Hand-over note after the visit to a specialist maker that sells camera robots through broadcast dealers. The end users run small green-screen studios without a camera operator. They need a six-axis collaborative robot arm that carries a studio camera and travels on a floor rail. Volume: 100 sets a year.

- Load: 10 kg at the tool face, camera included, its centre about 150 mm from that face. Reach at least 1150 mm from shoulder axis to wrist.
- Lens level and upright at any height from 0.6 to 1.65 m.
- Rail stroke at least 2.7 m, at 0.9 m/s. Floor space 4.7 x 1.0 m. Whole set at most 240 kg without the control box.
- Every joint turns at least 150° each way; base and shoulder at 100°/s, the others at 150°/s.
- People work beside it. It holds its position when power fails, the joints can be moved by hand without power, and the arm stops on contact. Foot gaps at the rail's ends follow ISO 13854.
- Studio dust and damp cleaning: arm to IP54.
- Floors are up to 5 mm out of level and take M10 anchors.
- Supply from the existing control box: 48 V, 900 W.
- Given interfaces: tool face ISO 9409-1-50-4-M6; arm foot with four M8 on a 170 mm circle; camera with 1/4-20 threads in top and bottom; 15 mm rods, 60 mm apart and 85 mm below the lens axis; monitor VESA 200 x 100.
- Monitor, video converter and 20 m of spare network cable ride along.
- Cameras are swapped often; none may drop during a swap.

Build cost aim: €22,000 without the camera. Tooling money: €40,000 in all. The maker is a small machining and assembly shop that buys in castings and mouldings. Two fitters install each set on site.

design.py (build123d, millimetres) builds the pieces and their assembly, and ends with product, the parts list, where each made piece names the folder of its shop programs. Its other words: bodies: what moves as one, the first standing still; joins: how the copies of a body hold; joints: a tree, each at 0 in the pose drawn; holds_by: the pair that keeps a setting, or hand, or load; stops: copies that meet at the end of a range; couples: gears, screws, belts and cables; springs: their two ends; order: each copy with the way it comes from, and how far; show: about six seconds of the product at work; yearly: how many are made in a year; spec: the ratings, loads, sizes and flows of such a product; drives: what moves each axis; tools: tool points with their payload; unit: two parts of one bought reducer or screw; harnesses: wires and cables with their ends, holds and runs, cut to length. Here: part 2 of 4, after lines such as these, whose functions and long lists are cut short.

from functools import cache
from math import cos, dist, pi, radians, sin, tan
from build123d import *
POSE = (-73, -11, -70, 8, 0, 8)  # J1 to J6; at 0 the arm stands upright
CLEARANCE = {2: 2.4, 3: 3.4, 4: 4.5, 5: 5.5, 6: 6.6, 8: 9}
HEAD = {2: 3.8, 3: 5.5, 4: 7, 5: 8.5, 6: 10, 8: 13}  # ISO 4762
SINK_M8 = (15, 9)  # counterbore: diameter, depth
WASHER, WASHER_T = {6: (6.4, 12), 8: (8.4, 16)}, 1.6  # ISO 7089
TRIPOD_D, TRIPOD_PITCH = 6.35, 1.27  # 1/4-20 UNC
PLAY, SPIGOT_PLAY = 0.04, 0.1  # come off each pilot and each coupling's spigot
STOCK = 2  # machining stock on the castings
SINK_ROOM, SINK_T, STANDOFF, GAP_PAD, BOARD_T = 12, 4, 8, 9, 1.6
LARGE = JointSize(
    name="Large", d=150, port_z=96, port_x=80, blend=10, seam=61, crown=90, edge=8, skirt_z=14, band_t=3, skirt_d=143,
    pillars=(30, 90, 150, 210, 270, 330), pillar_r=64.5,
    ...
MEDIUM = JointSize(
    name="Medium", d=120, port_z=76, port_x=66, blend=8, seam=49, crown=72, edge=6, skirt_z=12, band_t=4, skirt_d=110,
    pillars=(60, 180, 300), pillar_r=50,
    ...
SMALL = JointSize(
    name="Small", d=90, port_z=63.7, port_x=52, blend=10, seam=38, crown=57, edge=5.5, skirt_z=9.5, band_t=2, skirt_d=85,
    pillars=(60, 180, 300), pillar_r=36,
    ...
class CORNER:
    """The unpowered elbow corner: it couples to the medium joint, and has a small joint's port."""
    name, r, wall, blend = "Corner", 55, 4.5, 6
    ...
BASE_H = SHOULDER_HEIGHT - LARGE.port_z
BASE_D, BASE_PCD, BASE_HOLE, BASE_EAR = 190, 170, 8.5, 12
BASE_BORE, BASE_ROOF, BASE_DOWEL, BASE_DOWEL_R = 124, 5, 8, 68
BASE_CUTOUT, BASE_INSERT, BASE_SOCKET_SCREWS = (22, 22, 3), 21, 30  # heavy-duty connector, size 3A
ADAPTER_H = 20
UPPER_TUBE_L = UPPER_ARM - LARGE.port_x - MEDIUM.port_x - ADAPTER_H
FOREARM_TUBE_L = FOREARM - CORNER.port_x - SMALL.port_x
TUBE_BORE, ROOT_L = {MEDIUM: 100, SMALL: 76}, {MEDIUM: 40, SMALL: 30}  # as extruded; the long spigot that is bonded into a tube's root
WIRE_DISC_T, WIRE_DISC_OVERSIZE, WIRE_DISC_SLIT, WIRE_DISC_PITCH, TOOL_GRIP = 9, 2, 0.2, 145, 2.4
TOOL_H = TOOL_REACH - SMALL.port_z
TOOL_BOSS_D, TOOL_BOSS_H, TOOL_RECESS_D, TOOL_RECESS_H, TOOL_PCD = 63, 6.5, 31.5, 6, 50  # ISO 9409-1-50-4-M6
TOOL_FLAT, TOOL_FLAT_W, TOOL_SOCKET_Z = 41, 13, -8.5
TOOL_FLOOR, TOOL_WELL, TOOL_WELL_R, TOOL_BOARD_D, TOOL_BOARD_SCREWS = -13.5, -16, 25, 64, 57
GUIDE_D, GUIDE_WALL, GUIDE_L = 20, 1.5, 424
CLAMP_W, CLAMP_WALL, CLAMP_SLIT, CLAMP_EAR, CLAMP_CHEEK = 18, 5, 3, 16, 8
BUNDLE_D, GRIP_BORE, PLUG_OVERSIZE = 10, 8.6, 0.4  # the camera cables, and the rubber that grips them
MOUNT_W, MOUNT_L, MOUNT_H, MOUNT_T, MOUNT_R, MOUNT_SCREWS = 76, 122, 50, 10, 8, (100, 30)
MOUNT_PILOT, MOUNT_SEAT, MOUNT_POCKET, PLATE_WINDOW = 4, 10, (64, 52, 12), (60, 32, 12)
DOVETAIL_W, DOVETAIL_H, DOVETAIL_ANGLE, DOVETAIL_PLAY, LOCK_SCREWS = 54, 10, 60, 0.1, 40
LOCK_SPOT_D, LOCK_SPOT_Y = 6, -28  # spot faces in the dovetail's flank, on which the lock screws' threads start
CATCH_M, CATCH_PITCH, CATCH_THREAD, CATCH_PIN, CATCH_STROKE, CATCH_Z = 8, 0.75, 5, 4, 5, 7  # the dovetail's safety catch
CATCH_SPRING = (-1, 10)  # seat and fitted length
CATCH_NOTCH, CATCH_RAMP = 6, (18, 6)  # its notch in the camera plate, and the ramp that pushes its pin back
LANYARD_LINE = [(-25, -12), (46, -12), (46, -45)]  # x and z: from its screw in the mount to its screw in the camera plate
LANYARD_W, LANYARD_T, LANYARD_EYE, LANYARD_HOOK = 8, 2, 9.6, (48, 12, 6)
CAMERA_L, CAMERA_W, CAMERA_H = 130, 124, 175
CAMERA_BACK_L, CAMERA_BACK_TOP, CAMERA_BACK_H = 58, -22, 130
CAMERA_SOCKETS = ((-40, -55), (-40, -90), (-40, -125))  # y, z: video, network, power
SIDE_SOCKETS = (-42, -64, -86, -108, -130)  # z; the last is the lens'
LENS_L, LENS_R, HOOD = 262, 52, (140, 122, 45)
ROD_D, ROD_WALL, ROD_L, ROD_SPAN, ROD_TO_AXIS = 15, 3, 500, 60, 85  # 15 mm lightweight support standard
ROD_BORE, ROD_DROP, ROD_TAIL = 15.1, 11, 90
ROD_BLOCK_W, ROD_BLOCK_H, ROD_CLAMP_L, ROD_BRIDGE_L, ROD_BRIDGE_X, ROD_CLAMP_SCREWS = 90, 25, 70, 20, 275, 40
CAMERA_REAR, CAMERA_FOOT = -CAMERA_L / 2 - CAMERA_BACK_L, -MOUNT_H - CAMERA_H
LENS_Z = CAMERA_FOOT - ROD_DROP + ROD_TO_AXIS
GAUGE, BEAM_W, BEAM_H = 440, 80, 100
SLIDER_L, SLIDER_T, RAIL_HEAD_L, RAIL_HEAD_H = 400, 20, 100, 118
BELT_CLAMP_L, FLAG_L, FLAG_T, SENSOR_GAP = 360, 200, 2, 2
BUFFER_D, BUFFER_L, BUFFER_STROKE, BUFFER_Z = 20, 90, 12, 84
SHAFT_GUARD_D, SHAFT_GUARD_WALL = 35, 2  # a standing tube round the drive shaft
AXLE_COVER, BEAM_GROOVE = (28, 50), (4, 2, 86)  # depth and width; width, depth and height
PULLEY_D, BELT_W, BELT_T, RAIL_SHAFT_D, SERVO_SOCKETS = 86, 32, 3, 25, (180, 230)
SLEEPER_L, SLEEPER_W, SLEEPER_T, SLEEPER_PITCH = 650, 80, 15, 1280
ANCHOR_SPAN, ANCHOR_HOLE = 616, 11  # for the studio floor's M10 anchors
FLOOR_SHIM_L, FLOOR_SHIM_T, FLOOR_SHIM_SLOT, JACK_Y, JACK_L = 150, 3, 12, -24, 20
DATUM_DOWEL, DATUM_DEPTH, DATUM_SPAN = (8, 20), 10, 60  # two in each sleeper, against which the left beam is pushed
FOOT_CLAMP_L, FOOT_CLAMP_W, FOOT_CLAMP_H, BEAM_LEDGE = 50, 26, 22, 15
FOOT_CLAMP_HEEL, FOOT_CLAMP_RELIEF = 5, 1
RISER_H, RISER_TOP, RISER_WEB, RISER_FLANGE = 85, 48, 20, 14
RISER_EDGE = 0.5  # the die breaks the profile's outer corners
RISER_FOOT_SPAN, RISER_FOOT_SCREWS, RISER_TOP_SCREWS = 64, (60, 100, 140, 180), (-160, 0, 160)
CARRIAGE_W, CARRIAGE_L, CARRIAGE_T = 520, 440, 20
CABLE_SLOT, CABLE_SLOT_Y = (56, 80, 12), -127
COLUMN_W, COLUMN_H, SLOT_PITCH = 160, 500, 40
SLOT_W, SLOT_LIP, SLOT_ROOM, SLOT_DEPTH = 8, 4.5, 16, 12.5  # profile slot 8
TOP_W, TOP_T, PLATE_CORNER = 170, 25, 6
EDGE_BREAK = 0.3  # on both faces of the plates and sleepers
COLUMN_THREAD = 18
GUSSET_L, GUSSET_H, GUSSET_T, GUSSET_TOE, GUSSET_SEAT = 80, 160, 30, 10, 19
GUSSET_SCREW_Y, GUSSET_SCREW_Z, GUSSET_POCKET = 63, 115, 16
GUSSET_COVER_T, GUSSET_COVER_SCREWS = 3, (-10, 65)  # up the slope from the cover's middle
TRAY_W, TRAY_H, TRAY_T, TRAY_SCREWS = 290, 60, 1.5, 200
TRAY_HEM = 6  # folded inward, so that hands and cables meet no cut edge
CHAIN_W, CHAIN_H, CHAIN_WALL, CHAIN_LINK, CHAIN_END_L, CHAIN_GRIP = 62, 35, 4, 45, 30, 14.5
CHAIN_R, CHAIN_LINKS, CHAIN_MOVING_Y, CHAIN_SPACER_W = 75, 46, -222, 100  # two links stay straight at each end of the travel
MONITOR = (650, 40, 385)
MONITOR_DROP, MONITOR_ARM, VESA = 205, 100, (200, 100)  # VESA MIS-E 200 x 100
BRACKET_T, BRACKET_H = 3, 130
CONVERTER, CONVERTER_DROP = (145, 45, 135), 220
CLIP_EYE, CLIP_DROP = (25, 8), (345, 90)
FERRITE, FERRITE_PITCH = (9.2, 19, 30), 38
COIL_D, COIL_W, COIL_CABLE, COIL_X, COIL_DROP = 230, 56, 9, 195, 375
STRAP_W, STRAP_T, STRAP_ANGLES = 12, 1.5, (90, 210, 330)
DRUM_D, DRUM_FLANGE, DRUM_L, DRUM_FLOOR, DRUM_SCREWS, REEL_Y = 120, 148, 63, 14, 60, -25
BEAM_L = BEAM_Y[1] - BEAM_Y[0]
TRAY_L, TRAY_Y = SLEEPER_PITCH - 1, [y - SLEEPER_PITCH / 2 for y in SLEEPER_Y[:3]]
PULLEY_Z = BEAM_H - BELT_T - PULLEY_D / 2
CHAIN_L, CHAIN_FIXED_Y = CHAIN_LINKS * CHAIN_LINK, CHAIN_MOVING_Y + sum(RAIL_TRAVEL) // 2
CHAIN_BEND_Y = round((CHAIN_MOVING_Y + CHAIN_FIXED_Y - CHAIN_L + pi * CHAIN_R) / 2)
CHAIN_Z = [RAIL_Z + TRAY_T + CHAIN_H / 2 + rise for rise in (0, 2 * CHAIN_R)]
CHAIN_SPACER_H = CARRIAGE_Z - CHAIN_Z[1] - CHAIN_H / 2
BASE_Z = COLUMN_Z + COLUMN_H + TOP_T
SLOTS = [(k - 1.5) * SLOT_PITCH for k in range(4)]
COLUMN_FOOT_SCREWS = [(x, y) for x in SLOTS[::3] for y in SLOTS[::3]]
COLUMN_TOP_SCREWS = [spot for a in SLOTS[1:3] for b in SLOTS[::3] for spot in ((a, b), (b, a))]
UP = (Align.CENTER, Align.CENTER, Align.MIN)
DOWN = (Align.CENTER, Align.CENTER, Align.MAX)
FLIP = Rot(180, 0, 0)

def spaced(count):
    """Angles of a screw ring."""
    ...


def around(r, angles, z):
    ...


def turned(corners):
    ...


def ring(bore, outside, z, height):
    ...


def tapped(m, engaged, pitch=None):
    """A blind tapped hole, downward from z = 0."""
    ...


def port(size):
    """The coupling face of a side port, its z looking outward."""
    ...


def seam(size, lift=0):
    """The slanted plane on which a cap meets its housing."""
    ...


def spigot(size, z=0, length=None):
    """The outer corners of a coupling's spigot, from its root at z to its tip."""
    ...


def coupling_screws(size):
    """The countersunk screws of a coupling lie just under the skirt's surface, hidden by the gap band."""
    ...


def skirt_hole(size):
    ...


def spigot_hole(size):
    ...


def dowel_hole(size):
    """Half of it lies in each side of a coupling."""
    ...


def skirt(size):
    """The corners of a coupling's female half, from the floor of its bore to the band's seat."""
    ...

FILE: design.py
def tube_adapter_section():
    return [*skirt(LARGE), (LARGE.skirt_d / 2, ADAPTER_H, 3), *spigot(MEDIUM, ADAPTER_H, ROOT_L[MEDIUM]),
            (MEDIUM.port_bore / 2, ADAPTER_H + ROOT_L[MEDIUM], 0.5), (MEDIUM.port_bore / 2, LARGE.web_z, 1)]


def make_tube_adapter():
    with BuildPart() as adapter:
        add(turned(tube_adapter_section()))
        with Locations(coupling_screws(LARGE)):
            add(skirt_hole(LARGE), mode=Mode.SUBTRACT)
        add(dowel_hole(LARGE), mode=Mode.SUBTRACT)
        with Locations([Pos(0, 0, ADAPTER_H) * place for place in coupling_screws(MEDIUM)]):
            add(spigot_hole(MEDIUM), mode=Mode.SUBTRACT)
    return adapter.part


def arm_tube_section(size, length):
    """A bored seat in each end; the root is at z = 0."""
    seat, bore, root, tip = size.spigot_d / 2, TUBE_BORE[size] / 2, ROOT_L[size] + 0.5, length - size.web_z
    return [(seat, 0, 0.5), (size.skirt_d / 2, 0), (size.skirt_d / 2, length), (seat, length, 0.5), (seat, tip), (bore, tip), (bore, root), (seat, root)]


def arm_tube_screws(size, length):
    return [end * place for end in (Pos(), Pos(0, 0, length) * FLIP) for place in coupling_screws(size)]


def make_arm_tube(size, length):
    with BuildPart() as tube:
        add(turned(arm_tube_section(size, length)))
        with Locations(arm_tube_screws(size, length)):
            add(skirt_hole(size), mode=Mode.SUBTRACT)
        with Locations((0, 0, length)):
            add(dowel_hole(size), mode=Mode.SUBTRACT)
    return tube.part


def make_wire_disc(size, grip):
    """Foam that holds the wires on an arm tube's axis. They go in sideways through its slit, which the tube then squeezes shut."""
    d = TUBE_BORE[size] + WIRE_DISC_OVERSIZE
    with BuildPart() as disc:
        add(ring(grip, d, -WIRE_DISC_T / 2, WIRE_DISC_T))
        Box(WIRE_DISC_SLIT, d, WIRE_DISC_T, align=(Align.CENTER, Align.MIN, Align.CENTER), mode=Mode.SUBTRACT)
    return disc.part


@cache
def corner_skin():
    """The corner's tapering barrel and its port, longer than the piece at all three ends."""
    taper = (MEDIUM.port_r - CORNER.r) / (CORNER.port_z + CORNER.seam)
    with BuildPart() as skin:
        with Locations((0, 0, -20)):
            Cone(MEDIUM.port_r + 20 * taper, MEDIUM.port_r - 130 * taper, 150, rotation=(0, 0, 180), align=UP)
        with Locations((0, 0, CORNER.port_z)):
            Cylinder(SMALL.port_r, CORNER.port_x + 30, rotation=(0, 90, 0), align=UP)
        fillet(skin.edges().filter_by(GeomType.BSPLINE), CORNER.blend)
    return skin.part


@cache
def corner_room():
    inner, top = CORNER.r - CORNER.wall, CORNER.port_z + CORNER.crown + 25
    with BuildPart() as room:
        add(turned([(0, -45), (MEDIUM.port_bore / 2, -45), (MEDIUM.port_bore / 2, 3), (MEDIUM.port_r - 5.5, 10), (inner, CORNER.rib_z - 4), (inner, top), (0, top)]))
        with Locations((0, 0, 2)):
            with PolarLocations(CORNER.pillar_r, len(CORNER.pillars), CORNER.pillars[0]):
                Cylinder(CORNER.rib_r, CORNER.rib_z - 2, align=UP, mode=Mode.SUBTRACT)
                Box(15, 2 * CORNER.rib_r, CORNER.rib_z - 2, align=(Align.MIN, Align.CENTER, Align.MIN), mode=Mode.SUBTRACT)
        with Locations(port(CORNER)):
            add(ring(0, SMALL.port_bore, -CORNER.port_x, CORNER.port_x + ROOT_L[SMALL] + 30))
    return room.part


def make_elbow_corner():
    with BuildPart() as corner:
        add(corner_skin())
        split(bisect_by=Plane.XY)
        split(bisect_by=seam(CORNER), keep=Keep.BOTTOM)
        split(bisect_by=Plane(port(CORNER)), keep=Keep.BOTTOM)
        for size, face, length in ((MEDIUM, FLIP, MEDIUM.spigot_l), (SMALL, port(CORNER), ROOT_L[SMALL])):
            with Locations(face):
                add(turned([(0, 0), *spigot(size, 0, length), (0, length)]))
            with Locations([face * place for place in coupling_screws(size)]):
                add(spigot_hole(size), mode=Mode.SUBTRACT)
        add(corner_room(), mode=Mode.SUBTRACT)
        add(dowel_hole(MEDIUM), mode=Mode.SUBTRACT)
        with Locations(around(CORNER.pillar_r, CORNER.pillars, CORNER.seat_z)):
            Cylinder(CORNER.spot_d / 2, STOCK, align=UP, mode=Mode.SUBTRACT)
            add(tapped(3, 6), mode=Mode.SUBTRACT)
    return corner.part


def tool_flange_section():
    shoulder = TOOL_BOSS_H - TOOL_H
    return [(0, TOOL_RECESS_H - TOOL_H), (TOOL_RECESS_D / 2, TOOL_RECESS_H - TOOL_H), (TOOL_RECESS_D / 2, -TOOL_H, 0.5), (TOOL_BOSS_D / 2, -TOOL_H, 0.5),
            (TOOL_BOSS_D / 2, shoulder), (SMALL.port_r, shoulder, 1.5), (SMALL.port_r, 0, 0.3), *spigot(SMALL), (SMALL.port_bore / 2, SMALL.spigot_l, 0.5),
            (SMALL.port_bore / 2, TOOL_FLOOR), (TOOL_WELL_R, TOOL_FLOOR), (TOOL_WELL_R, TOOL_WELL), (0, TOOL_WELL)]


TOOL_SOCKET = Pos(0, -TOOL_FLAT, TOOL_SOCKET_Z) * Rot(90, 0, 0)


def make_tool_flange():
    with BuildPart() as flange:
        add(turned(tool_flange_section()))
        with Locations([place * FLIP for place in around(TOOL_PCD / 2, spaced(4), -TOOL_H)]):
            add(tapped(6, 6), mode=Mode.SUBTRACT)
        with Locations((0, TOOL_PCD / 2, -TOOL_H)):
            Cylinder(6 / 2, 8, align=UP, mode=Mode.SUBTRACT)
        with Locations(around(TOOL_BOARD_SCREWS / 2, (0, 180), TOOL_FLOOR)):
            add(tapped(3, 4.4), mode=Mode.SUBTRACT)
        with Locations(coupling_screws(SMALL)):
            add(spigot_hole(SMALL), mode=Mode.SUBTRACT)
        add(dowel_hole(SMALL), mode=Mode.SUBTRACT)
        with Locations(TOOL_SOCKET):
            Box(50, TOOL_FLAT_W, 10, align=UP, mode=Mode.SUBTRACT)
            Cylinder(8 / 2, 10, align=DOWN, mode=Mode.SUBTRACT)
    return flange.part


def make_tool_board():
    with BuildPart() as board:
        with BuildSketch():
            Circle(TOOL_BOARD_D / 2)
            with Locations((0, -TOOL_BOARD_D / 2)):
                Rectangle(TOOL_BOARD_D, 18, mode=Mode.SUBTRACT)
            with GridLocations(TOOL_BOARD_SCREWS, 0, 2, 1):
                Circle(3.2 / 2, mode=Mode.SUBTRACT)
        extrude(amount=BOARD_T)
    return board.part


def make_tool_socket():
    """M8 socket with eight pins, IEC 61076-2-104."""
    with BuildPart() as socket:
        add(turned([(0, -7), (4, -7), (4, 10, 0.4), (2.8, 10), (2.8, 4), (0, 4)]))
        with BuildSketch():
            RegularPolygon(5, 6, major_radius=False)
        extrude(amount=3)
    return socket.part


def make_base_socket():
    with BuildPart() as socket:
        with BuildSketch():
            RectangleRounded(40, 27, 3)
            with GridLocations(BASE_SOCKET_SCREWS, 0, 2, 1):
                Circle(CLEARANCE[3] / 2, mode=Mode.SUBTRACT)
        extrude(amount=3)
        Box(BASE_INSERT, BASE_INSERT, 18, align=UP)
        with BuildSketch():
            RectangleRounded(BASE_INSERT, BASE_INSERT, BASE_CUTOUT[2])
        extrude(amount=-12)
    return socket.part


def make_base_plug():
    """Angled hood; the cable leaves along x."""
    with BuildPart() as plug:
        with BuildSketch(Plane.XY.offset(8)):
            RectangleRounded(27, 27, 4)
        extrude(amount=42)
        fillet(plug.edges().group_by(Axis.Z)[-1], 3)
        with Locations((0, 0, 36)):
            Cylinder(9, 28, rotation=(0, 90, 0), align=UP)
        with BuildSketch(Plane.YZ.offset(16)):
            with Locations((0, 36)):
                RegularPolygon(11, 6, major_radius=False)
        extrude(amount=7)  # gland nut
        with Locations((0, 5, 14)):
            Box(30, 21, 8)  # locking lever
        with Locations((0, 0, 14)):
            Cylinder(2, 34, rotation=(0, 90, 0))  # its pegs
        Box(BASE_INSERT, BASE_INSERT, 18, align=UP, mode=Mode.SUBTRACT)
    return plug.part


def pinch_screw(size):
    """Under the head of a guide clamp's screw."""
    return Pos(-size.skirt_d / 2 - CLAMP_WALL - CLAMP_EAR / 2, CLAMP_SLIT / 2 + CLAMP_CHEEK, 0) * Rot(-90, 0, 0)


def make_guide_clamp(size, reach):
    """A slit band round an arm tube, with an eye for the guide tube."""
    r = size.skirt_d / 2
    with BuildPart() as clamp:
        with BuildSketch():
            Circle(r + CLAMP_WALL)
            with Locations((reach / 2, 0)):
                SlotCenterToCenter(reach, GUIDE_D + 8)
            with Locations((-r - CLAMP_WALL, 0)):
                RectangleRounded(2 * CLAMP_EAR, CLAMP_SLIT + 2 * CLAMP_CHEEK, 2)
                Rectangle(3 * CLAMP_EAR, CLAMP_SLIT, mode=Mode.SUBTRACT)
            Circle(r, mode=Mode.SUBTRACT)
            with Locations((reach, 0)):
                Circle(GUIDE_D / 2 + 0.1, mode=Mode.SUBTRACT)
        extrude(amount=CLAMP_W / 2, both=True)
        with Locations(pinch_screw(size)):
            Hole(CLEARANCE[5] / 2, depth=20)
    return clamp.part


def make_guide_grommet():
    bore, seat = GRIP_BORE / 2, (GUIDE_D + PLUG_OVERSIZE) / 2 - GUIDE_WALL
    return turned([(bore, -10), (seat, -10, 0.5), (seat, 0), (GUIDE_D / 2, 0), (GUIDE_D / 2, 3, 1), (bore, 3, 0.5)])


def make_guide_tube():
    return ring(GUIDE_D - 2 * GUIDE_WALL, GUIDE_D, -GUIDE_L / 2, GUIDE_L)


# ---------------------------------------------------------------- camera
MOUNT_FACE = MOUNT_T - MOUNT_H
CAMERA_SCREWS = [Pos(a * MOUNT_SCREWS[0] / 2, b * MOUNT_SCREWS[1] / 2, MOUNT_FACE) for a in (-1, 1) for b in (-1, 1)]
LOCK_SCREW_SEATS = [Pos(side * LOCK_SCREWS / 2, -MOUNT_W / 2, MOUNT_FACE + DOVETAIL_H / 2) * Rot(90, 0, 0) for side in (-1, 1)]
LOCK_SPOTS = [Pos(0, MOUNT_W / 2 + LOCK_SPOT_Y) * seat for seat in LOCK_SCREW_SEATS]
LANYARD_SEATS = [Pos(x, -MOUNT_W / 2, z) * Rot(90, 0, 0) for x, z in LANYARD_LINE[::2]]
CATCH_SEAT = Pos(0, MOUNT_W / 2, MOUNT_FACE + CATCH_Z) * Rot(-90, 0, 0)
CATCH_TIP, CATCH_FLOOR = MOUNT_W / 2 - CATCH_THREAD - CATCH_STROKE, MOUNT_FACE + CATCH_Z - CATCH_PIN / 2 - 0.5
CATCH_RAMP_ENDS = (MOUNT_W / 2, CATCH_TIP - 0.5), (MOUNT_W / 2 - CATCH_RAMP[0], CATCH_TIP - 0.5 + CATCH_RAMP[1])


def dovetail_corners(play=0):
    """y and z of the root and the top of the dovetail on which the camera slides into its mount."""
    root, height = (DOVETAIL_W - play) / 2, DOVETAIL_H - 3 * play
    return [(root, MOUNT_FACE), (root + height / tan(radians(DOVETAIL_ANGLE)), MOUNT_FACE + height)]


def dovetail(play=0):
    half = dovetail_corners(play)
    with BuildPart() as rail:
        with BuildSketch(Plane.YZ):
            Polygon(half + [(-y, z) for y, z in half[::-1]], align=None)
        extrude(amount=MOUNT_W / 2, both=True)
    return rail.part


def make_camera_mount():
    with BuildPart() as mount:
        with BuildSketch():
            RectangleRounded(MOUNT_W, MOUNT_W, MOUNT_R)
        extrude(amount=MOUNT_FACE)
        add(turned([(0, 0), ((TOOL_RECESS_D - PLAY) / 2, 0), ((TOOL_RECESS_D - PLAY) / 2, MOUNT_PILOT, 0.5), (0, MOUNT_PILOT)]))
        add(dovetail(), mode=Mode.SUBTRACT)
        with BuildSketch(Plane.XY.offset(-MOUNT_SEAT)):
            RectangleRounded(*MOUNT_POCKET)
        extrude(amount=MOUNT_FACE, mode=Mode.SUBTRACT)
        with Locations(around(TOOL_PCD / 2, spaced(4), 0)):
            Hole(CLEARANCE[6] / 2)
        with Locations((0, TOOL_PCD / 2, 0)):
            Cylinder(6 / 2, 6, align=DOWN, mode=Mode.SUBTRACT)
        with Locations(LOCK_SCREW_SEATS):
            Hole(CLEARANCE[4] / 2, depth=MOUNT_W / 4)
        with Locations(LANYARD_SEATS[0]):
            add(tapped(4, 6), mode=Mode.SUBTRACT)
        with Locations(CATCH_SEAT):
            add(tapped(CATCH_M, CATCH_THREAD, CATCH_PITCH), mode=Mode.SUBTRACT)
    return mount.part


def make_camera_plate():
    """It is screwed to the camera on the bench, and stays on it."""
    with BuildPart() as plate:
        add(dovetail(DOVETAIL_PLAY))
        with BuildSketch(Plane.XY.offset(MOUNT_FACE)):
            RectangleRounded(MOUNT_W, MOUNT_W, MOUNT_R)
        extrude(amount=DOVETAIL_H, mode=Mode.INTERSECT)
        with BuildSketch(Plane.XY.offset(-MOUNT_H)):
            RectangleRounded(MOUNT_L, MOUNT_W, MOUNT_R)
        extrude(amount=MOUNT_T)
        with BuildSketch(Plane.XY.offset(-MOUNT_H)):
            RectangleRounded(*PLATE_WINDOW)
        extrude(amount=MOUNT_H, mode=Mode.SUBTRACT)
        with Locations(CAMERA_SCREWS):
            Hole(CLEARANCE[6] / 2)
        with Locations(LOCK_SPOTS):
            Cylinder(LOCK_SPOT_D / 2, DOVETAIL_H, align=UP, mode=Mode.SUBTRACT)
            Hole(4 / 2, depth=-LOCK_SPOT_Y)
        with Locations(LANYARD_SEATS[1]):
            add(tapped(4, 6), mode=Mode.SUBTRACT)
        with BuildSketch(Plane.XY.offset(CATCH_FLOOR)):
            SlotCenterPoint((0, MOUNT_W / 2), (0, CATCH_TIP), CATCH_NOTCH)
            Polygon(CATCH_RAMP_ENDS[0], (MOUNT_W / 2, MOUNT_W / 2), CATCH_RAMP_ENDS[1], align=None)
        extrude(amount=DOVETAIL_H, mode=Mode.SUBTRACT)
    return plate.part


def make_catch_body():
    """Mini index plunger for thin walls; its hexagon seats on z = 0."""
    with BuildPart() as body:
        with BuildSketch():
            RegularPolygon(5, 6, major_radius=False)
        extrude(amount=10)
        Cylinder(CATCH_M / 2, CATCH_THREAD, align=DOWN)
        Hole(CATCH_PIN / 2 + 0.03)
        add(ring(0, CATCH_PIN + 2.2, -2, CATCH_STROKE + 1), mode=Mode.SUBTRACT)
        add(ring(0, CATCH_PIN + 1.4, *CATCH_SPRING), mode=Mode.SUBTRACT)
    return body.part


def make_catch_pin():
    """Its spring drops it into the camera plate's notch; the camera slides out only while the knob is pulled."""
    r, tip = CATCH_PIN / 2, -CATCH_THREAD - CATCH_STROKE
    return turned([(0, tip), (r, tip, 0.3), (r, -2), (r + 1, -2), (r + 1, CATCH_SPRING[0]), (r, CATCH_SPRING[0]), (r, 10.5), (6.2, 10.5), (6.2, 4), (7.5, 4),
                   (7.5, 10), (10.5, 12.5), (10.5, 16.5, 1.5), (0, 16.5)])


def make_catch_spring():
    return ring(CATCH_PIN + 0.3, CATCH_PIN + 1.3, 0, CATCH_SPRING[1])


def make_lanyard():
    """It catches a camera that slips from the hand. One half stays on the mount and one on each camera plate; the hook joins them."""
    with BuildPart() as lanyard:
        add(folded(LANYARD_LINE, LANYARD_W, LANYARD_T))
        with Locations(LANYARD_LINE[::2]):
            Cylinder(LANYARD_EYE / 2, LANYARD_T)
            Cylinder(CLEARANCE[4] / 2, LANYARD_T, mode=Mode.SUBTRACT)
        with Locations((8, LANYARD_LINE[0][1], -LANYARD_T / 2)):
            Box(*LANYARD_HOOK, align=UP)
    return lanyard.part


def make_camera():
    with BuildPart() as back:
        with Locations((CAMERA_REAR + CAMERA_BACK_L / 2, 0, CAMERA_BACK_TOP)):
            Box(CAMERA_BACK_L, CAMERA_W, CAMERA_BACK_H, align=DOWN)
        chamfer(back.edges(), 4)
    with BuildPart() as camera:
        with Locations((0, 0, -MOUNT_H)):
            Box(CAMERA_L, CAMERA_W, CAMERA_H, align=DOWN)
        chamfer(camera.edges().filter_by(Axis.X), 12)
        add(back.part)
        with Locations((CAMERA_L / 2, 0, LENS_Z)):
            Cylinder(42, 12, rotation=(0, 90, 0), align=UP)  # lens mount
        with Locations((CAMERA_REAR, 18, CAMERA_BACK_TOP - CAMERA_BACK_H / 2)):
            Box(16, 72, 112)  # battery plate
            with Locations(Pos(-8, 0) * Rot(0, -90, 0)):
                with GridLocations(98, 58, 2, 2):
                    Cylinder(3, 4, mode=Mode.SUBTRACT)  # its screws
                with Locations((0, 24)):
                    Box(34, 10, 6)  # its contacts
        with BuildSketch(Plane.YZ.offset(CAMERA_REAR - 8)):
            with Locations((10, CAMERA_BACK_TOP - CAMERA_BACK_H / 2)):
                Trapezoid(34, 40, 75, rotation=180)
        extrude(amount=4, mode=Mode.SUBTRACT)  # its V
        with Locations([(CAMERA_REAR + CAMERA_BACK_L / 2, -CAMERA_W / 2, z) for z in SIDE_SOCKETS]):
            Cylinder(8, 8, rotation=(90, 0, 0))
        with Locations([(CAMERA_REAR + CAMERA_BACK_L / 2, -CAMERA_W / 2 - 4, z) for z in SIDE_SOCKETS[:-1]]):
            Cylinder(5.5, 8, rotation=(90, 0, 0), mode=Mode.SUBTRACT)
        with Locations((CAMERA_REAR + CAMERA_BACK_L / 2, CAMERA_W / 2, CAMERA_BACK_TOP - CAMERA_BACK_H / 2)):
            Box(32, 4, 62)  # display
        with Locations([(CAMERA_REAR, y, z) for y, z in CAMERA_SOCKETS]):
            Cylinder(11, 8, rotation=(0, 90, 0))
        for side in (-1, 1):
            with Locations(Pos(20, side * CAMERA_W / 2, LENS_Z + 30) * Rot(90, 0, 0)):
                with GridLocations(22, 13, 2, 5):
                    Box(17, 7, 6, mode=Mode.SUBTRACT)  # vents
            with Locations(Pos(0, side * CAMERA_W / 2, LENS_Z - 38) * Rot(90, 0, 0)):
                with GridLocations(24, 0, 4, 1):
                    Cylinder(6, 8)  # buttons
            with Locations((-38, side * CAMERA_W / 2, LENS_Z + 25)):
                Box(32, 4, 62)  # card door
            with Locations(Pos(0, side * CAMERA_W / 2, -MOUNT_H - CAMERA_H / 2) * Rot(90, 0, 0)):
                with GridLocations(CAMERA_L - 20, CAMERA_H - 40, 2, 2):
                    Cylinder(2.5, 3, mode=Mode.SUBTRACT)  # the side cover's screws
                with GridLocations(CAMERA_L - 8, 0, 2, 1):
                    Box(1, CAMERA_H, 2, mode=Mode.SUBTRACT)  # and its seams
        with Locations([place * Pos(0, 0, -MOUNT_T) for place in CAMERA_SCREWS] + around(ROD_CLAMP_SCREWS / 2, (0, 180), CAMERA_FOOT)):
            Cylinder(TRIPOD_D / 2, 18, mode=Mode.SUBTRACT)
    return camera.part


def make_lens():
    """Zoom lens with its servo grip and hood; z runs from the mount to the front, y is up."""
    width, height, depth = HOOD
    front = LENS_L - depth
    with BuildPart() as lens:
        add(turned([(0, 0), (33, 0), (33, 30), (38, 32), (38, 52), (35, 54), (35, 62), (42, 66), (42, 112), (40, 114), (40, 122), (48, 130), (48, 172),
                    (46, 174), (46, 180), (LENS_R, 186), (LENS_R, front - 8), (LENS_R + 2, front - 8), (LENS_R + 2, front), (0, front)]))
        for r, z in ((42, 89), (48, 151)):
            with Locations((0, 0, z)):
                with PolarLocations(r, 24):
                    Box(2, 3, 34, mode=Mode.SUBTRACT)  # ribs of the zoom and focus rings
        with BuildSketch(Plane.XY.offset(28)):
            with Locations((-42, -28)):
                RectangleRounded(62, 70, 18)
        extrude(amount=125)
        with BuildSketch(Plane.XY.offset(front)):
            RectangleRounded(width - 16, height - 12, 36)
        with BuildSketch(Plane.XY.offset(LENS_L)):
            RectangleRounded(width, height, 24)
        loft()
        with BuildSketch(Plane.XY.offset(front + 6)):
            RectangleRounded(width - 24, height - 20, 33)
        with BuildSketch(Plane.XY.offset(LENS_L)):
            RectangleRounded(width - 6, height - 6, 21)
        loft(mode=Mode.SUBTRACT)
    return lens.part


def make_front_glass():
    with BuildPart() as glass:
        with BuildSketch(Plane.XZ):
            with BuildLine():
                Polyline((0, 9), (0, 0), (44, 0), (44, 2))
                TangentArc((0, 9), (44, 2), tangent=(1, 0))
            make_face()
        revolve(axis=Axis.Z)
    return glass.part


def make_rod_block(length, screwed):
    """Holds the two rods by set screws; its top lies on z = 0."""
    with BuildPart() as block:
        Box(length, ROD_BLOCK_W, ROD_BLOCK_H, align=DOWN)
        with Locations((0, 0, -ROD_DROP)):
            with GridLocations(0, ROD_SPAN, 1, 2):
                Cylinder(ROD_BORE / 2, length, rotation=(0, 90, 0), mode=Mode.SUBTRACT)
                Cylinder(5 / 2, ROD_BLOCK_H, align=DOWN, mode=Mode.SUBTRACT)
        if screwed:
            with Locations(Pos(0, 0, -ROD_BLOCK_H) * FLIP):
                with GridLocations(ROD_CLAMP_SCREWS, 0, 2, 1):
                    CounterBoreHole(CLEARANCE[6] / 2, 11 / 2, ROD_BLOCK_H - MOUNT_T)
        else:
            Hole(6 / 2)  # for the lens support
    return block.part


def make_lens_support():
    """M6 spindle whose rubber pad is screwed up against the lens barrel, at z = 0."""
    return turned([(0, -43), (3, -43, 0.5), (3, -8), (8, -8), (8, 0, 1.5), (0, 0)])


def make_rod_plug():
    seat = (ROD_D + PLUG_OVERSIZE) / 2 - ROD_WALL
    return turned([(0, -8), (seat, -8, 0.5), (seat, 0), (ROD_D / 2, 0), (ROD_D / 2, 3, 1), (0, 3)])


def make_rod():
    return ring(ROD_D - 2 * ROD_WALL, ROD_D, 0, ROD_L)


# ---------------------------------------------------------------- column and carriage
def t_slot():
    """A slot 8 groove in a face at y = 0, with the metal below."""
    half = [(SLOT_W / 2, 1), (SLOT_W / 2, -SLOT_LIP), (SLOT_ROOM / 2, -SLOT_LIP), (SLOT_ROOM / 2, 3.5 - SLOT_DEPTH), (SLOT_ROOM / 2 - 3.5, -SLOT_DEPTH)]
    with BuildSketch() as slot:
        Polygon([(-x, y) for x, y in half] + half[::-1], align=None)
    return slot.sketch


def column_section():
    with BuildSketch() as profile:
        RectangleRounded(COLUMN_W, COLUMN_W, 4)
        RectangleRounded(94, 94, 6, mode=Mode.SUBTRACT)
        for side in range(4):
            with Locations([Rot(0, 0, 90 * side) * Pos(x, COLUMN_W / 2) for x in SLOTS]):
                add(t_slot(), mode=Mode.SUBTRACT)
            with Locations([Rot(0, 0, 90 * side) * Pos(x + SLOT_PITCH / 2, 63.5) for x in SLOTS[:3]]):
                RectangleRounded(17, 25, 3, mode=Mode.SUBTRACT)
        with Locations(COLUMN_FOOT_SCREWS + COLUMN_TOP_SCREWS):
            Circle(6.8 / 2, mode=Mode.SUBTRACT)
    return profile.sketch


def make_column():
    with BuildPart() as column:
        extrude(column_section(), amount=COLUMN_H)
        with Locations([(x, y, 0) for x, y in COLUMN_FOOT_SCREWS] + [(x, y, COLUMN_H) for x, y in COLUMN_TOP_SCREWS]):
            Cylinder(8 / 2, 2 * COLUMN_THREAD, mode=Mode.SUBTRACT)
    return column.part


def make_top_plate():
    with BuildPart() as plate:
        with BuildSketch():
            RectangleRounded(TOP_W, TOP_W, PLATE_CORNER)
        extrude(amount=TOP_T)
        chamfer(plate.edges().filter_by(Plane.XY), EDGE_BREAK)
        with Locations([(x, y, TOP_T) for x, y in COLUMN_TOP_SCREWS]):
            CounterBoreHole(CLEARANCE[8] / 2, SINK_M8[0] / 2, SINK_M8[1])
        with Locations(around(BASE_PCD / 2, spaced(4), TOP_T)):
            Hole(8 / 2)
        with Locations(around(BASE_DOWEL_R, (0, 180), TOP_T)):
            Cylinder(BASE_DOWEL / 2, 12, align=DOWN, mode=Mode.SUBTRACT)
    return plate.part


GUSSETS = [Rot(0, 0, turn) * Pos(x, COLUMN_W / 2) for turn in (0, 180) for x in SLOTS[::3]]
GUSSET_FEET = [tuple((place * Pos(0, GUSSET_SCREW_Y)).position)[:2] for place in GUSSETS]
RISER_TOPS = [(side * GAUGE / 2, y) for side in (-1, 1) for y in RISER_TOP_SCREWS]
CHAIN_SCREWS = [(side * (CHAIN_W / 2 + 8), CHAIN_END_L / 2) for side in (-1, 1)]
CHAIN_EYE = Pos(0, CHAIN_END_L / 2, CHAIN_H / 2) * Rot(90, 0, 0)
SPACER_SCREWS = [(x, y + CHAIN_MOVING_Y) for x, y in CHAIN_SCREWS]


def make_carriage_plate():
    with BuildPart() as plate:
        with BuildSketch():
            RectangleRounded(CARRIAGE_W, CARRIAGE_L, PLATE_CORNER)
            with Locations((0, CABLE_SLOT_Y)):
                RectangleRounded(*CABLE_SLOT, mode=Mode.SUBTRACT)
        extrude(amount=CARRIAGE_T)
        chamfer(plate.edges().filter_by(Plane.XY), EDGE_BREAK)
        with Locations([(x, y, CARRIAGE_T) for x, y in RISER_TOPS]):
            CounterBoreHole(CLEARANCE[8] / 2, SINK_M8[0] / 2, SINK_M8[1])
        with Locations(COLUMN_FOOT_SCREWS):
            Hole(CLEARANCE[8] / 2)
        with Locations(SPACER_SCREWS):
            Hole(CLEARANCE[6] / 2)
        with Locations(GUSSET_FEET):
            Hole(6 / 2)
    return plate.part


GUSSET_OUTLINE = [(0, 0), (GUSSET_L, 0), (GUSSET_L, GUSSET_TOE), (GUSSET_TOE, GUSSET_H), (0, GUSSET_H)]
GUSSET_SEATS = [Pos(0, GUSSET_SCREW_Y, GUSSET_SEAT), Pos(0, GUSSET_SEAT, GUSSET_SCREW_Z) * Rot(-90, 0, 0)]
GUSSET_SLOPE = Location(Plane((0, (GUSSET_L + GUSSET_TOE) / 2, (GUSSET_H + GUSSET_TOE) / 2), x_dir=(-1, 0, 0), z_dir=(0, GUSSET_H - GUSSET_TOE, GUSSET_L - GUSSET_TOE)))


def cover_screws(z):
    return [Pos(0, y, z) for y in GUSSET_COVER_SCREWS]


def make_gusset():
    with BuildPart() as gusset:
        with BuildSketch(Plane.YZ):
            Polygon(GUSSET_OUTLINE, align=None)
        extrude(amount=GUSSET_T / 2, both=True)
        with Locations(GUSSET_SEATS[0]):
            Box(GUSSET_POCKET, GUSSET_L, GUSSET_H, align=(Align.CENTER, Align.MIN, Align.MIN), mode=Mode.SUBTRACT)
        with Locations(GUSSET_SEATS):
            Cylinder(GUSSET_POCKET / 2, GUSSET_H, align=UP, mode=Mode.SUBTRACT)
            Hole(CLEARANCE[6] / 2)
        with Locations([GUSSET_SLOPE * place for place in cover_screws(0)]):
            add(tapped(3, 7), mode=Mode.SUBTRACT)
    return gusset.part


def gusset_cover_outline():
    with BuildSketch() as outline:
        RectangleRounded(GUSSET_T, round(dist(*GUSSET_OUTLINE[2:4])), 1)
        with Locations(cover_screws(0)):
            Circle(CLEARANCE[3] / 2, mode=Mode.SUBTRACT)
    return outline.sketch


def make_gusset_cover():
    """It hides the gusset's two screw pockets."""
    with BuildPart() as cover:
        extrude(gusset_cover_outline(), amount=GUSSET_COVER_T)
        with Locations(cover_screws(GUSSET_COVER_T)):
            CounterSinkHole(CLEARANCE[3] / 2, 1.12 * 3, counter_sink_angle=90)
    return cover.part


def riser_outline():
    foot, head = ([(x - RISER_EDGE, z), (x, z + RISER_EDGE), (x, z + RISER_FLANGE - RISER_EDGE), (x - RISER_EDGE, z + RISER_FLANGE)]
                  for x, z in ((BEAM_W / 2, 0), (RISER_TOP / 2, RISER_H - RISER_FLANGE)))
    half = [*foot, (RISER_WEB / 2, RISER_FLANGE), (RISER_WEB / 2, RISER_H - RISER_FLANGE), *head]
    return half + [(-x, z) for x, z in half[::-1]]


RISER_FEET = [(a * RISER_FOOT_SPAN / 2, b * y) for a in (-1, 1) for b in (-1, 1) for y in RISER_FOOT_SCREWS]


def make_riser():
    with BuildPart() as riser:
        with BuildSketch(Plane.XZ):
            Polygon(riser_outline(), align=None)
        extrude(amount=SLIDER_L / 2, both=True)
        with Locations(RISER_FEET):
            Hole(CLEARANCE[6] / 2)
        with Locations([(0, y, RISER_H) for y in RISER_TOP_SCREWS]):
            add(tapped(8, 14), mode=Mode.SUBTRACT)
    return riser.part


def folded(line, thickness, height):
    """Sheet that is bent along z; line is its middle, and the inner radius is one thickness."""
    with BuildPart() as sheet:
        with BuildSketch():
            with BuildLine():
                FilletPolyline(line, radius=1.5 * thickness)
            trace(line_width=thickness)
        extrude(amount=height / 2, both=True)
    return sheet.part


MONITOR_FOLDS = [(side * x, y) for side, order in ((-1, -1), (1, 1)) for x, y in
                 [(COLUMN_W / 2, BRACKET_T / 2), (COLUMN_W / 2, MONITOR_ARM - BRACKET_T / 2), (VESA[0] / 2 + 15, MONITOR_ARM - BRACKET_T / 2)][::order]]
MONITOR_FIXINGS = [(x, z) for x in SLOTS[::3] for z in (-VESA[1] / 2, VESA[1] / 2)]
VESA_HOLES = [(a * VESA[0] / 2, b * VESA[1] / 2) for a in (-1, 1) for b in (-1, 1)]


def make_monitor_bracket():
    with BuildPart() as bracket:
        add(folded(MONITOR_FOLDS, BRACKET_T, BRACKET_H))
        for spots, m in ((MONITOR_FIXINGS, 6), (VESA_HOLES, 4)):
            with Locations([Pos(x, 0, z) * Rot(90, 0, 0) for x, z in spots]):
                Hole(CLEARANCE[m] / 2)
    return bracket.part


def make_monitor():
    """Its back lies on y = 0, and the screen looks along y."""
    width, depth, height = MONITOR
    with BuildPart() as monitor:
        with BuildSketch(Plane.XZ):
            RectangleRounded(width, height, 6)
        extrude(amount=-depth)
        with BuildSketch(Plane.XZ):
            Rectangle(width - 90, height - 70)
        with BuildSketch(Plane.XZ.offset(-depth)):
            Rectangle(width + 70, height + 55)
        loft(mode=Mode.INTERSECT)
        with Locations((0, depth, 0)):
            Box(width - 24, 4, height - 24, mode=Mode.SUBTRACT)
        with Locations([(k * 18, 0, height / 2 - 62) for k in range(-14, 15)]):
            Box(6, 4, 30, mode=Mode.SUBTRACT)  # vents
        with Locations(Rot(90, 0, 0)):
            with GridLocations(width - 120, (height - 100) / 2, 2, 3):
                Cylinder(4, 6, mode=Mode.SUBTRACT)  # the back cover's screws
        with Locations([Pos(x, 0, z) * Rot(90, 0, 0) for x, z in VESA_HOLES]):
            Cylinder(4 / 2, 20, mode=Mode.SUBTRACT)
    return monitor.part

CONVERTER_FIXINGS = [(SLOTS[0], CONVERTER[2] / 2 + 9), (SLOTS[3], CONVERTER[2] / 2 + 9)]


CONVERTER_SOCKETS = ([Pos(side * (CONVERTER[0] / 2 + 3), -28, z) * Rot(0, 90 * side, 0) for side in (-1, 1) for z in (45, 18, -12)]
                     + [Pos(x, -28, -CONVERTER[2] / 2 - 3) * FLIP for x in (-18, 12)])


def make_converter():
    """Its back lies on y = 0; the camera's sockets look left, the monitor's and the reel's right, and the inlets down."""
    width, depth, height = CONVERTER
    with BuildPart() as box:
        Box(width, depth, height, align=(Align.CENTER, Align.MAX, Align.CENTER))
        fillet(box.edges().filter_by(Axis.Z), 4)
        with Locations((0, -BRACKET_T / 2, height / 2)):
            Box(width - 8, BRACKET_T, 36)
        with Locations(CONVERTER_SOCKETS):
            Cylinder(11, 6, align=DOWN)
        with Locations((8, -depth, 0)):
            Box(70, 3, 18, mode=Mode.SUBTRACT)  # display
        with Locations([Pos(x, 0, z) * Rot(90, 0, 0) for x, z in CONVERTER_FIXINGS]):
            Hole(CLEARANCE[6] / 2)
    return box.part


def make_cable_clip():
    """Cushioned P-clip; the cable runs along y."""
    with BuildPart() as clip:
        with BuildSketch(Plane.XZ):
            with Locations((CLIP_EYE[0], 0)):
                Rectangle(CLIP_EYE[0] + 8, BRACKET_T, align=(Align.MAX, Align.MIN))
            with Locations(CLIP_EYE):
                Circle(CLIP_EYE[1] - 0.5)
                Circle(GRIP_BORE / 2, mode=Mode.SUBTRACT)
        extrude(amount=7.5, both=True)
        Hole(CLEARANCE[6] / 2)
    return clip.part


def make_ferrite():
    bore, width, length = FERRITE
    with BuildPart() as ferrite:
        Box(width, width, length)
        chamfer(ferrite.edges(), 2)
        Hole(bore / 2)
        with GridLocations(0, width, 1, 2):
            Box(0.6, 1.2, length, mode=Mode.SUBTRACT)  # where its halves meet
    return ferrite.part


DRUM_X = COIL_X - COLUMN_W / 2
REEL_FOLDS = [(BRACKET_T / 2, COLUMN_W / 2 - REEL_Y - 5), (BRACKET_T / 2, BRACKET_T / 2), (DRUM_X + 50, BRACKET_T / 2)]
REEL_FIXINGS = [(y - REEL_Y, z) for y in SLOTS[2:] for z in (-45, 45)]


def make_reel_bracket():
    """An angle on the column's right side."""
    with BuildPart() as bracket:
        add(folded(REEL_FOLDS, BRACKET_T, BRACKET_H))
        with Locations([Pos(0, y, z) * Rot(0, 90, 0) for y, z in REEL_FIXINGS] + [Pos(DRUM_X + side * DRUM_SCREWS / 2, 0, 0) * Rot(90, 0, 0) for side in (-1, 1)]):
            Hole(CLEARANCE[6] / 2, depth=2 * BRACKET_T)
    return bracket.part


def drum_section():
    return [(0, 0), (DRUM_D / 2, 0, 0.5), (DRUM_D / 2, DRUM_L - 7), (DRUM_FLANGE / 2, DRUM_L - 7, 1), (DRUM_FLANGE / 2, DRUM_L, 2),
            (DRUM_D / 2 - 8, DRUM_L, 2), (DRUM_D / 2 - 8, DRUM_FLOOR), (0, DRUM_FLOOR)]


def make_drum():
    with BuildPart() as drum:
        add(turned(drum_section()))
        with GridLocations(DRUM_SCREWS, 0, 2, 1):
            Hole(6 / 2)
    return drum.part


COIL_STEP, COIL_TURNS = COIL_CABLE - 0.3, round(COIL_W / COIL_CABLE)
COIL_CORE = (COIL_TURNS - 1) * COIL_STEP
COIL_MIDDLE = (DRUM_D / 2 + STRAP_T + (COIL_CORE + COIL_CABLE) / 2, COIL_W / 2)


def make_cable_coil():
    """Network cable, wound in as many layers as turns."""
    with BuildPart() as coil:
        with BuildSketch(Plane.XZ):
            with Locations(COIL_MIDDLE):
                Rectangle(COIL_CORE, COIL_CORE)
                with GridLocations(COIL_STEP, COIL_STEP, COIL_TURNS, COIL_TURNS):
                    Circle(COIL_CABLE / 2)
        revolve(axis=Axis.Z)
    return coil.part


def make_coil_strap():
    """It binds all layers into one ring, which can't pass the drum's flange."""
    side = COIL_CORE + COIL_CABLE
    with BuildPart() as strap:
        with BuildSketch(Plane.XZ):
            with Locations(COIL_MIDDLE):
                RectangleRounded(side + 2 * STRAP_T, side + 2 * STRAP_T, COIL_CABLE / 2 + STRAP_T)
                RectangleRounded(side, side, COIL_CABLE / 2, mode=Mode.SUBTRACT)
        revolve(axis=Axis.Z)
        Box(COIL_D, STRAP_W, 3 * COIL_W, align=(Align.MIN, Align.CENTER, Align.CENTER), mode=Mode.INTERSECT)
    return strap.part


# ---------------------------------------------------------------- rail
FOOT_CLAMP_X = [beam * GAUGE / 2 + side * (BEAM_W + FOOT_CLAMP_W + 1) / 2 for beam in (-1, 1) for side in (-1, 1)]
JACKS = [(side * ANCHOR_SPAN / 2, JACK_Y) for side in (-1, 1)]
DATUMS = [(-(GAUGE + BEAM_W + DATUM_DOWEL[0]) / 2, end * DATUM_SPAN / 2) for end in (-1, 1)]


def make_sleeper():
    with BuildPart() as sleeper:
        Box(SLEEPER_L, SLEEPER_W, SLEEPER_T, align=UP)
        chamfer(sleeper.edges().filter_by(Plane.XY), EDGE_BREAK)
        with Locations([(x, 0) for x in FOOT_CLAMP_X] + JACKS):
            Hole(8 / 2)
        with GridLocations(TRAY_SCREWS, SLEEPER_W / 2, 2, 2):
            Hole(6 / 2)
        with GridLocations(ANCHOR_SPAN, 0, 2, 1):
            Hole(ANCHOR_HOLE / 2)
        with Locations([(x, y, SLEEPER_T) for x, y in DATUMS]):
            Cylinder(DATUM_DOWEL[0] / 2, DATUM_DEPTH, align=DOWN, mode=Mode.SUBTRACT)
    return sleeper.part


def make_floor_shim():
    """It lies under a sleeper's end; its slot passes the anchor, at the origin, and the jack screw."""
    with BuildPart() as shim:
        with BuildSketch():
            with Locations(((SLEEPER_L - ANCHOR_SPAN - FLOOR_SHIM_L) / 2, 0)):
                RectangleRounded(FLOOR_SHIM_L, SLEEPER_W, 3)
            SlotCenterPoint((0, -SLEEPER_W / 2), (0, 0), FLOOR_SHIM_SLOT, mode=Mode.SUBTRACT)
        extrude(amount=FLOOR_SHIM_T)
    return shim.part


def foot_clamp_outline():
    """It stands on its heel, and its nose reaches along -x into the beam's lowest slot and presses the ledge down."""
    half = FOOT_CLAMP_W / 2
    return [(-half, FOOT_CLAMP_RELIEF), (half - FOOT_CLAMP_HEEL, FOOT_CLAMP_RELIEF), (half - FOOT_CLAMP_HEEL, 0), (half, 0),
            (half, FOOT_CLAMP_H), (-half - 4.5, FOOT_CLAMP_H), (-half - 4.5, BEAM_LEDGE), (-half, BEAM_LEDGE)]


def make_foot_clamp():
    with BuildPart() as clamp:
        with BuildSketch(Plane.XZ):
            Polygon(foot_clamp_outline(), align=None)
        extrude(amount=FOOT_CLAMP_L / 2, both=True)
        Hole(CLEARANCE[8] / 2)
    return clamp.part


def make_beam():
    """The belt axis' slotted body with its guide rail; the belt returns through the lower chamber."""
    with BuildPart() as beam:
        with BuildSketch(Plane.XZ):
            with Locations((0, BEAM_H / 2)):
                RectangleRounded(BEAM_W, BEAM_H, 3)
            with Locations([Pos(side * BEAM_W / 2, z) * Rot(0, 0, -90 * side) for side in (-1, 1) for z in (BEAM_LEDGE + SLOT_W / 2, 50)]):
                add(t_slot(), mode=Mode.SUBTRACT)
            with Locations([(side * BEAM_W / 2, BEAM_GROOVE[2]) for side in (-1, 1)]):
                Rectangle(2 * BEAM_GROOVE[1], BEAM_GROOVE[0], mode=Mode.SUBTRACT)  # for the sensors
            with Locations((0, 21)):
                Rectangle(48, 34, mode=Mode.SUBTRACT)
            Polygon((-24, 42), (-10, 42), (-10, 66), (10, 66), (10, 42), (24, 42), (24, 62), (36, 62), (36, 95), (BELT_W / 2 + 5, 95), (BELT_W / 2 + 5, 101),
                    (-BELT_W / 2 - 5, 101), (-BELT_W / 2 - 5, 95), (-36, 95), (-36, 62), (-24, 62), align=None, mode=Mode.SUBTRACT)
        extrude(amount=BEAM_L / 2, both=True)
    return beam.part


def make_slider():
    """The table with its belt clamp and two runner blocks."""
    with BuildPart() as slider:
        with Locations((0, 0, BEAM_H + 1)):
            Box(BEAM_W, SLIDER_L, SLIDER_T, align=UP)
            Box(BELT_W + 8, BELT_CLAMP_L, 27, align=DOWN)
        with Locations((0, -130, 52), (0, 130, 52)):
            Box(44, 76, 28, align=UP)
            Box(20.06, 76, 14.02, align=UP, mode=Mode.SUBTRACT)
        with Locations((0, 0, BEAM_H - BELT_T / 2)):
            Box(BELT_W + 0.4, SLIDER_L, BELT_T + 0.1, mode=Mode.SUBTRACT)
        with Locations([(x, y, BEAM_H + 1 + SLIDER_T) for x, y in RISER_FEET]):
            Cylinder(6 / 2, 15, align=DOWN, mode=Mode.SUBTRACT)
    return slider.part


def make_rail_head():
    """Pulley housing; the beam ends at y = 0."""
    with BuildPart() as head:
        Box(BEAM_W, RAIL_HEAD_L, RAIL_HEAD_H, align=(Align.CENTER, Align.MIN, Align.MIN))
        chamfer(head.edges().filter_by(Axis.Y), 3)
        with Locations((0, 0, PULLEY_Z)):
            Box(BELT_W + 4, 2 * RAIL_HEAD_L - 6, PULLEY_D + 2 * BELT_T + 2, mode=Mode.SUBTRACT)
        with Locations((0, RAIL_HEAD_L / 2, PULLEY_Z)):
            Cylinder(RAIL_SHAFT_D / 2 + 0.02, BEAM_W, rotation=(0, 90, 0), mode=Mode.SUBTRACT)
        with Locations([Pos(side * BEAM_W / 2, RAIL_HEAD_L / 2, PULLEY_Z) * Rot(0, 90, 0) for side in (-1, 1)]):
            with GridLocations(64, 64, 2, 2):
                Cylinder(5, 6, mode=Mode.SUBTRACT)  # screws of the bearing covers
    return head.part


def make_axle_cover():
    """It closes the outer side of an idler's head, at z = 0."""
    depth, width = AXLE_COVER
    with BuildPart() as cover:
        Box(width, width, depth, align=UP)
        chamfer(cover.edges().filter_by(Axis.Z), 2)
        Cylinder(RAIL_SHAFT_D / 2 + 5, depth - 4, align=UP, mode=Mode.SUBTRACT)
        with Locations((0, 0, depth)):
            with GridLocations(width - 14, width - 14, 2, 2):
                Cylinder(3.5, 4, mode=Mode.SUBTRACT)  # its screws
    return cover.part


def make_shaft_guard():
    """It reaches from one driven head to the other."""
    return ring(SHAFT_GUARD_D - 2 * SHAFT_GUARD_WALL, SHAFT_GUARD_D, (BEAM_W - GAUGE) / 2, GAUGE - BEAM_W)


def make_rail_buffer():
    """Hydraulic shock absorber in a holder that is clamped in the beam; it is struck at z = 0, and y is up."""
    with BuildPart() as buffer:
        add(turned([(0, 0), (8, 0, 1), (8, 8), (3, 8), (3, 8 + BUFFER_STROKE), (BUFFER_D / 2, 8 + BUFFER_STROKE), (BUFFER_D / 2, BUFFER_L), (0, BUFFER_L)]))
        with Locations((0, 66 - BUFFER_Z, BUFFER_L)):
            Box(72, 29, 40, align=(Align.CENTER, Align.MIN, Align.MAX))
    return buffer.part


def make_rail_belt():
    with BuildPart() as belt:
        with BuildSketch(Plane.YZ):
            SlotCenterToCenter(BEAM_L + RAIL_HEAD_L, PULLEY_D + 2 * BELT_T)
            SlotCenterToCenter(BEAM_L + RAIL_HEAD_L, PULLEY_D, mode=Mode.SUBTRACT)
        extrude(amount=BELT_W / 2, both=True)
    return belt.part


def make_pulleys(span):
    """An idler on its axle, or the two drive pulleys on their common shaft."""
    with BuildPart() as pulleys:
        Cylinder(RAIL_SHAFT_D / 2, span + BEAM_W - 1, rotation=(0, 90, 0))
        with Locations([(x, 0) for x in sorted({-span / 2, span / 2})]):
            Cylinder(PULLEY_D / 2, BELT_W + 2, rotation=(0, 90, 0))
    return pulleys.part


def make_rail_servo():
    """Planetary gearbox and servo motor with brake, along z; its two sockets look along y."""
    with BuildPart() as servo:
        Cylinder(40, 100, align=UP)
        for z, length in ((0, 14), (90, 165)):
            with BuildSketch(Plane.XY.offset(z)):
                RectangleRounded(82, 82, 9)
            extrude(amount=length)
        with Locations([(0, 41, z) for z in SERVO_SOCKETS]):
            Cylinder(12, 30, rotation=(90, 0, 0))
    return servo.part


def make_limit_switch():
    """Inductive; it senses through the middle of its top."""
    with BuildPart() as switch:
        Box(12, 40, 26, align=(Align.MIN, Align.CENTER, Align.MAX))
    return switch.part


def make_sensor_flag():
    """Steel angle on the slider's side; it covers a sensor all the way to the buffers."""
    with BuildPart() as flag:
        with BuildSketch(Plane.XZ):
            Polygon((0, 0), (14, 0), (14, FLAG_T), (FLAG_T, FLAG_T), (FLAG_T, SLIDER_T - 2), (0, SLIDER_T - 2), align=None)
        extrude(amount=FLAG_L / 2, both=True)
    return flag.part


TRAY_WALL_H = TRAY_H - 1.5 * TRAY_T
TRAY_FOLDS = [(side * (TRAY_W - TRAY_T) / 2, y) for side, y in ((-1, TRAY_WALL_H), (-1, TRAY_T / 2), (1, TRAY_T / 2), (1, TRAY_WALL_H))]
TRAY_FIXINGS = [(side * TRAY_SCREWS / 2, end * (SLEEPER_PITCH / 2 - SLEEPER_W / 4)) for end in (-1, 1) for side in (-1, 1)]
CHAIN_FIXINGS = [(x, y + CHAIN_FIXED_Y) for x, y in CHAIN_SCREWS]
TRAY_HOLES = TRAY_FIXINGS + [(x, TRAY_Y[1] - y) for x, y in CHAIN_FIXINGS]


def make_chain_tray():
    """A hemmed channel along z, open toward y."""
    with BuildPart() as tray:
        add(folded(TRAY_FOLDS, TRAY_T, TRAY_L))
        with BuildSketch():
            with BuildLine():
                turn = JernArc(TRAY_FOLDS[-1], (0, 1), TRAY_T, 180)
                Line(turn @ 1, turn @ 1 - (0, TRAY_HEM))
            trace(line_width=TRAY_T)
            mirror(about=Plane.YZ)
        extrude(amount=TRAY_L / 2, both=True)
        with Locations([Pos(x, 0, z) * Rot(90, 0, 0) for x, z in TRAY_HOLES]):
            Hole(CLEARANCE[6] / 2, depth=2 * TRAY_T)
    return tray.part


def make_energy_chain():
    with BuildPart() as chain:
        for inset, mode in ((0, Mode.ADD), (CHAIN_WALL, Mode.SUBTRACT)):
            with BuildSketch(Plane.YZ):
                with BuildLine():
                    Line((CHAIN_FIXED_Y, CHAIN_Z[0]), (CHAIN_BEND_Y, CHAIN_Z[0]))
                    ThreePointArc((CHAIN_BEND_Y, CHAIN_Z[0]), (CHAIN_BEND_Y - CHAIN_R, CHAIN_Z[0] + CHAIN_R), (CHAIN_BEND_Y, CHAIN_Z[1]))
                    Line((CHAIN_BEND_Y, CHAIN_Z[1]), (CHAIN_MOVING_Y, CHAIN_Z[1]))
                trace(line_width=CHAIN_H - 2 * inset)
            extrude(amount=CHAIN_W / 2 - inset, both=True, mode=mode)
        with Locations([(0, y, z) for z, end in zip(CHAIN_Z, (CHAIN_FIXED_Y, CHAIN_MOVING_Y)) for y in range(CHAIN_BEND_Y + 20, end - 15, CHAIN_LINK)]):
            Box(CHAIN_W - 3 * CHAIN_WALL, CHAIN_LINK / 2, CHAIN_H + 2, mode=Mode.SUBTRACT)  # between the cross bars
    return chain.part


def make_chain_end():
    """End link with two ears and a split strain relief; it stands on z = 0, and the chain leaves along -y."""
    with BuildPart() as end:
        Box(CHAIN_W, CHAIN_END_L, CHAIN_H, align=(Align.CENTER, Align.MIN, Align.MIN))
        Box(CHAIN_W + 32, CHAIN_END_L, CHAIN_WALL, align=(Align.CENTER, Align.MIN, Align.MIN))
        with Locations(CHAIN_EYE):
            Hole(CHAIN_GRIP / 2)
        with Locations(CHAIN_SCREWS):
            Hole(CLEARANCE[6] / 2)
    return end.part


def make_chain_spacer():
    """It sets the moving end two bend radii above the fixed one."""
    with BuildPart() as spacer:
        Box(CHAIN_SPACER_W, CHAIN_END_L, CHAIN_SPACER_H, align=(Align.CENTER, Align.MIN, Align.MAX))
        with Locations(CHAIN_SCREWS):
            Hole(CLEARANCE[6] / 2)
    return spacer.part


# ---------------------------------------------------------------- standard parts
def socket_screw(corners, top, key, depth):
    with BuildPart() as screw:
        add(turned(corners))
        with BuildSketch(Plane.XY.offset(top)):
            RegularPolygon(key / 2, 6, major_radius=False)
        extrude(amount=-depth, mode=Mode.SUBTRACT)
    return screw.part


def make_cap_screw(m, length):
    """ISO 4762."""
    head, key = HEAD[round(m)] / 2, {2: 1.5, 3: 2.5, 4: 3, 5: 4, 6: 5, 8: 6}[round(m)]
    return socket_screw([(0, -length), (m / 2, -length), (m / 2, 0), (head, 0), (head, m, m / 10), (0, m)], m, key, 0.55 * m)


def make_countersunk_screw(m, length):
    """ISO 10642."""
    return socket_screw([(0, -length), (m / 2, -length), (m / 2, -0.62 * m), (1.12 * m, 0), (0, 0)], 0, (m + 1) / 2, 0.44 * m)


def make_button_screw(m, length):
    """ISO 7380."""
    head, key = {3: (2.85, 2), 4: (3.8, 2.5), 6: (5.25, 4)}[m]
    return socket_screw([(0, -length), (m / 2, -length), (m / 2, 0), (head, 0), (head, 0.1 * m), (0.75 * head, 0.38 * m), (0.46 * head, 0.55 * m), (0, 0.55 * m)], 0.55 * m, key, 0.33 * m)


def make_set_screw(m, length):
    """ISO 4026."""
    return socket_screw([(0, -length), (m / 2, -length, 0.6), (m / 2, 0), (0, 0)], 0, m / 2, 2.3)


def make_nut(m):
    """ISO 4032."""
    flats, height = {5: (8, 4.7), 6: (10, 5.2)}[m]
    with BuildPart() as nut:
        with BuildSketch():
            RegularPolygon(flats / 2, 6, major_radius=False)
            Circle(m / 2, mode=Mode.SUBTRACT)
        extrude(amount=height)
    return nut.part


def make_washer(m):
    """ISO 7089."""
    return ring(*WASHER[m], 0, WASHER_T)


def make_standoff(length):
    """M3, male below and female above."""
    with BuildPart() as standoff:
        with BuildSketch():
            RegularPolygon(5.5 / 2, 6, major_radius=False)
        extrude(amount=length)
        Cylinder(3 / 2, 6, align=DOWN)
        with Locations((0, 0, length)):
            Cylinder(3 / 2, 6.5, align=DOWN, mode=Mode.SUBTRACT)
    return standoff.part


def make_slot_nut():
    """Slot 8, M6; the profile's face is z = 0, and the slot runs along y."""
    with BuildPart() as nut:
        with BuildSketch(Plane.XZ):
            with Locations((0, -SLOT_LIP)):
                Polygon((-6.75, 0), (-6.75, -4), (-4.35, -6.4), (4.35, -6.4), (6.75, -4), (6.75, 0), (3.9, 0), (3.9, 1.2), (-3.9, 1.2), (-3.9, 0), align=None)
        extrude(amount=11, both=True)
        Hole(6 / 2)
    return nut.part


def make_dowel(d, length):
    """ISO 2338."""
    return turned([(0, 0), (d / 2, 0, d / 10), (d / 2, length, d / 10), (0, length)])


# ---------------------------------------------------------------- where everything stands
BASE = Pos(0, 0, BASE_Z)
OUTPUT_1 = BASE * Pos(0, 0, BASE_H)
HOUSING_1 = OUTPUT_1 * Rot(0, 0, POSE[0])
OUTPUT_2 = HOUSING_1 * port(LARGE)
HOUSING_2 = OUTPUT_2 * Rot(0, 0, 180 + POSE[1])
ADAPTER = HOUSING_2 * port(LARGE)
UPPER_TUBE = ADAPTER * Pos(0, 0, ADAPTER_H)
HOUSING_3 = UPPER_TUBE * Pos(0, 0, UPPER_TUBE_L) * FLIP * port(MEDIUM).inverse()
OUTPUT_3 = HOUSING_3 * Rot(0, 0, 180 + POSE[2])
ELBOW = OUTPUT_3 * FLIP
FOREARM_TUBE = ELBOW * port(CORNER)
HOUSING_4 = FOREARM_TUBE * Pos(0, 0, FOREARM_TUBE_L) * FLIP * port(SMALL).inverse()
OUTPUT_4 = HOUSING_4 * Rot(0, 0, 180 + POSE[3])
HOUSING_5 = OUTPUT_4 * port(SMALL).inverse()
OUTPUT_5 = HOUSING_5 * Rot(0, 0, 90 + POSE[4])
HOUSING_6 = OUTPUT_5 * port(SMALL).inverse()
OUTPUT_6 = HOUSING_6 * Rot(0, 0, POSE[5])
TOOL = OUTPUT_6 * Pos(0, 0, -TOOL_H)
HOUSINGS = (HOUSING_1, HOUSING_2, HOUSING_3, HOUSING_4, HOUSING_5, HOUSING_6)
OUTPUTS = (OUTPUT_1, OUTPUT_2, OUTPUT_3, OUTPUT_4, OUTPUT_5, OUTPUT_6)
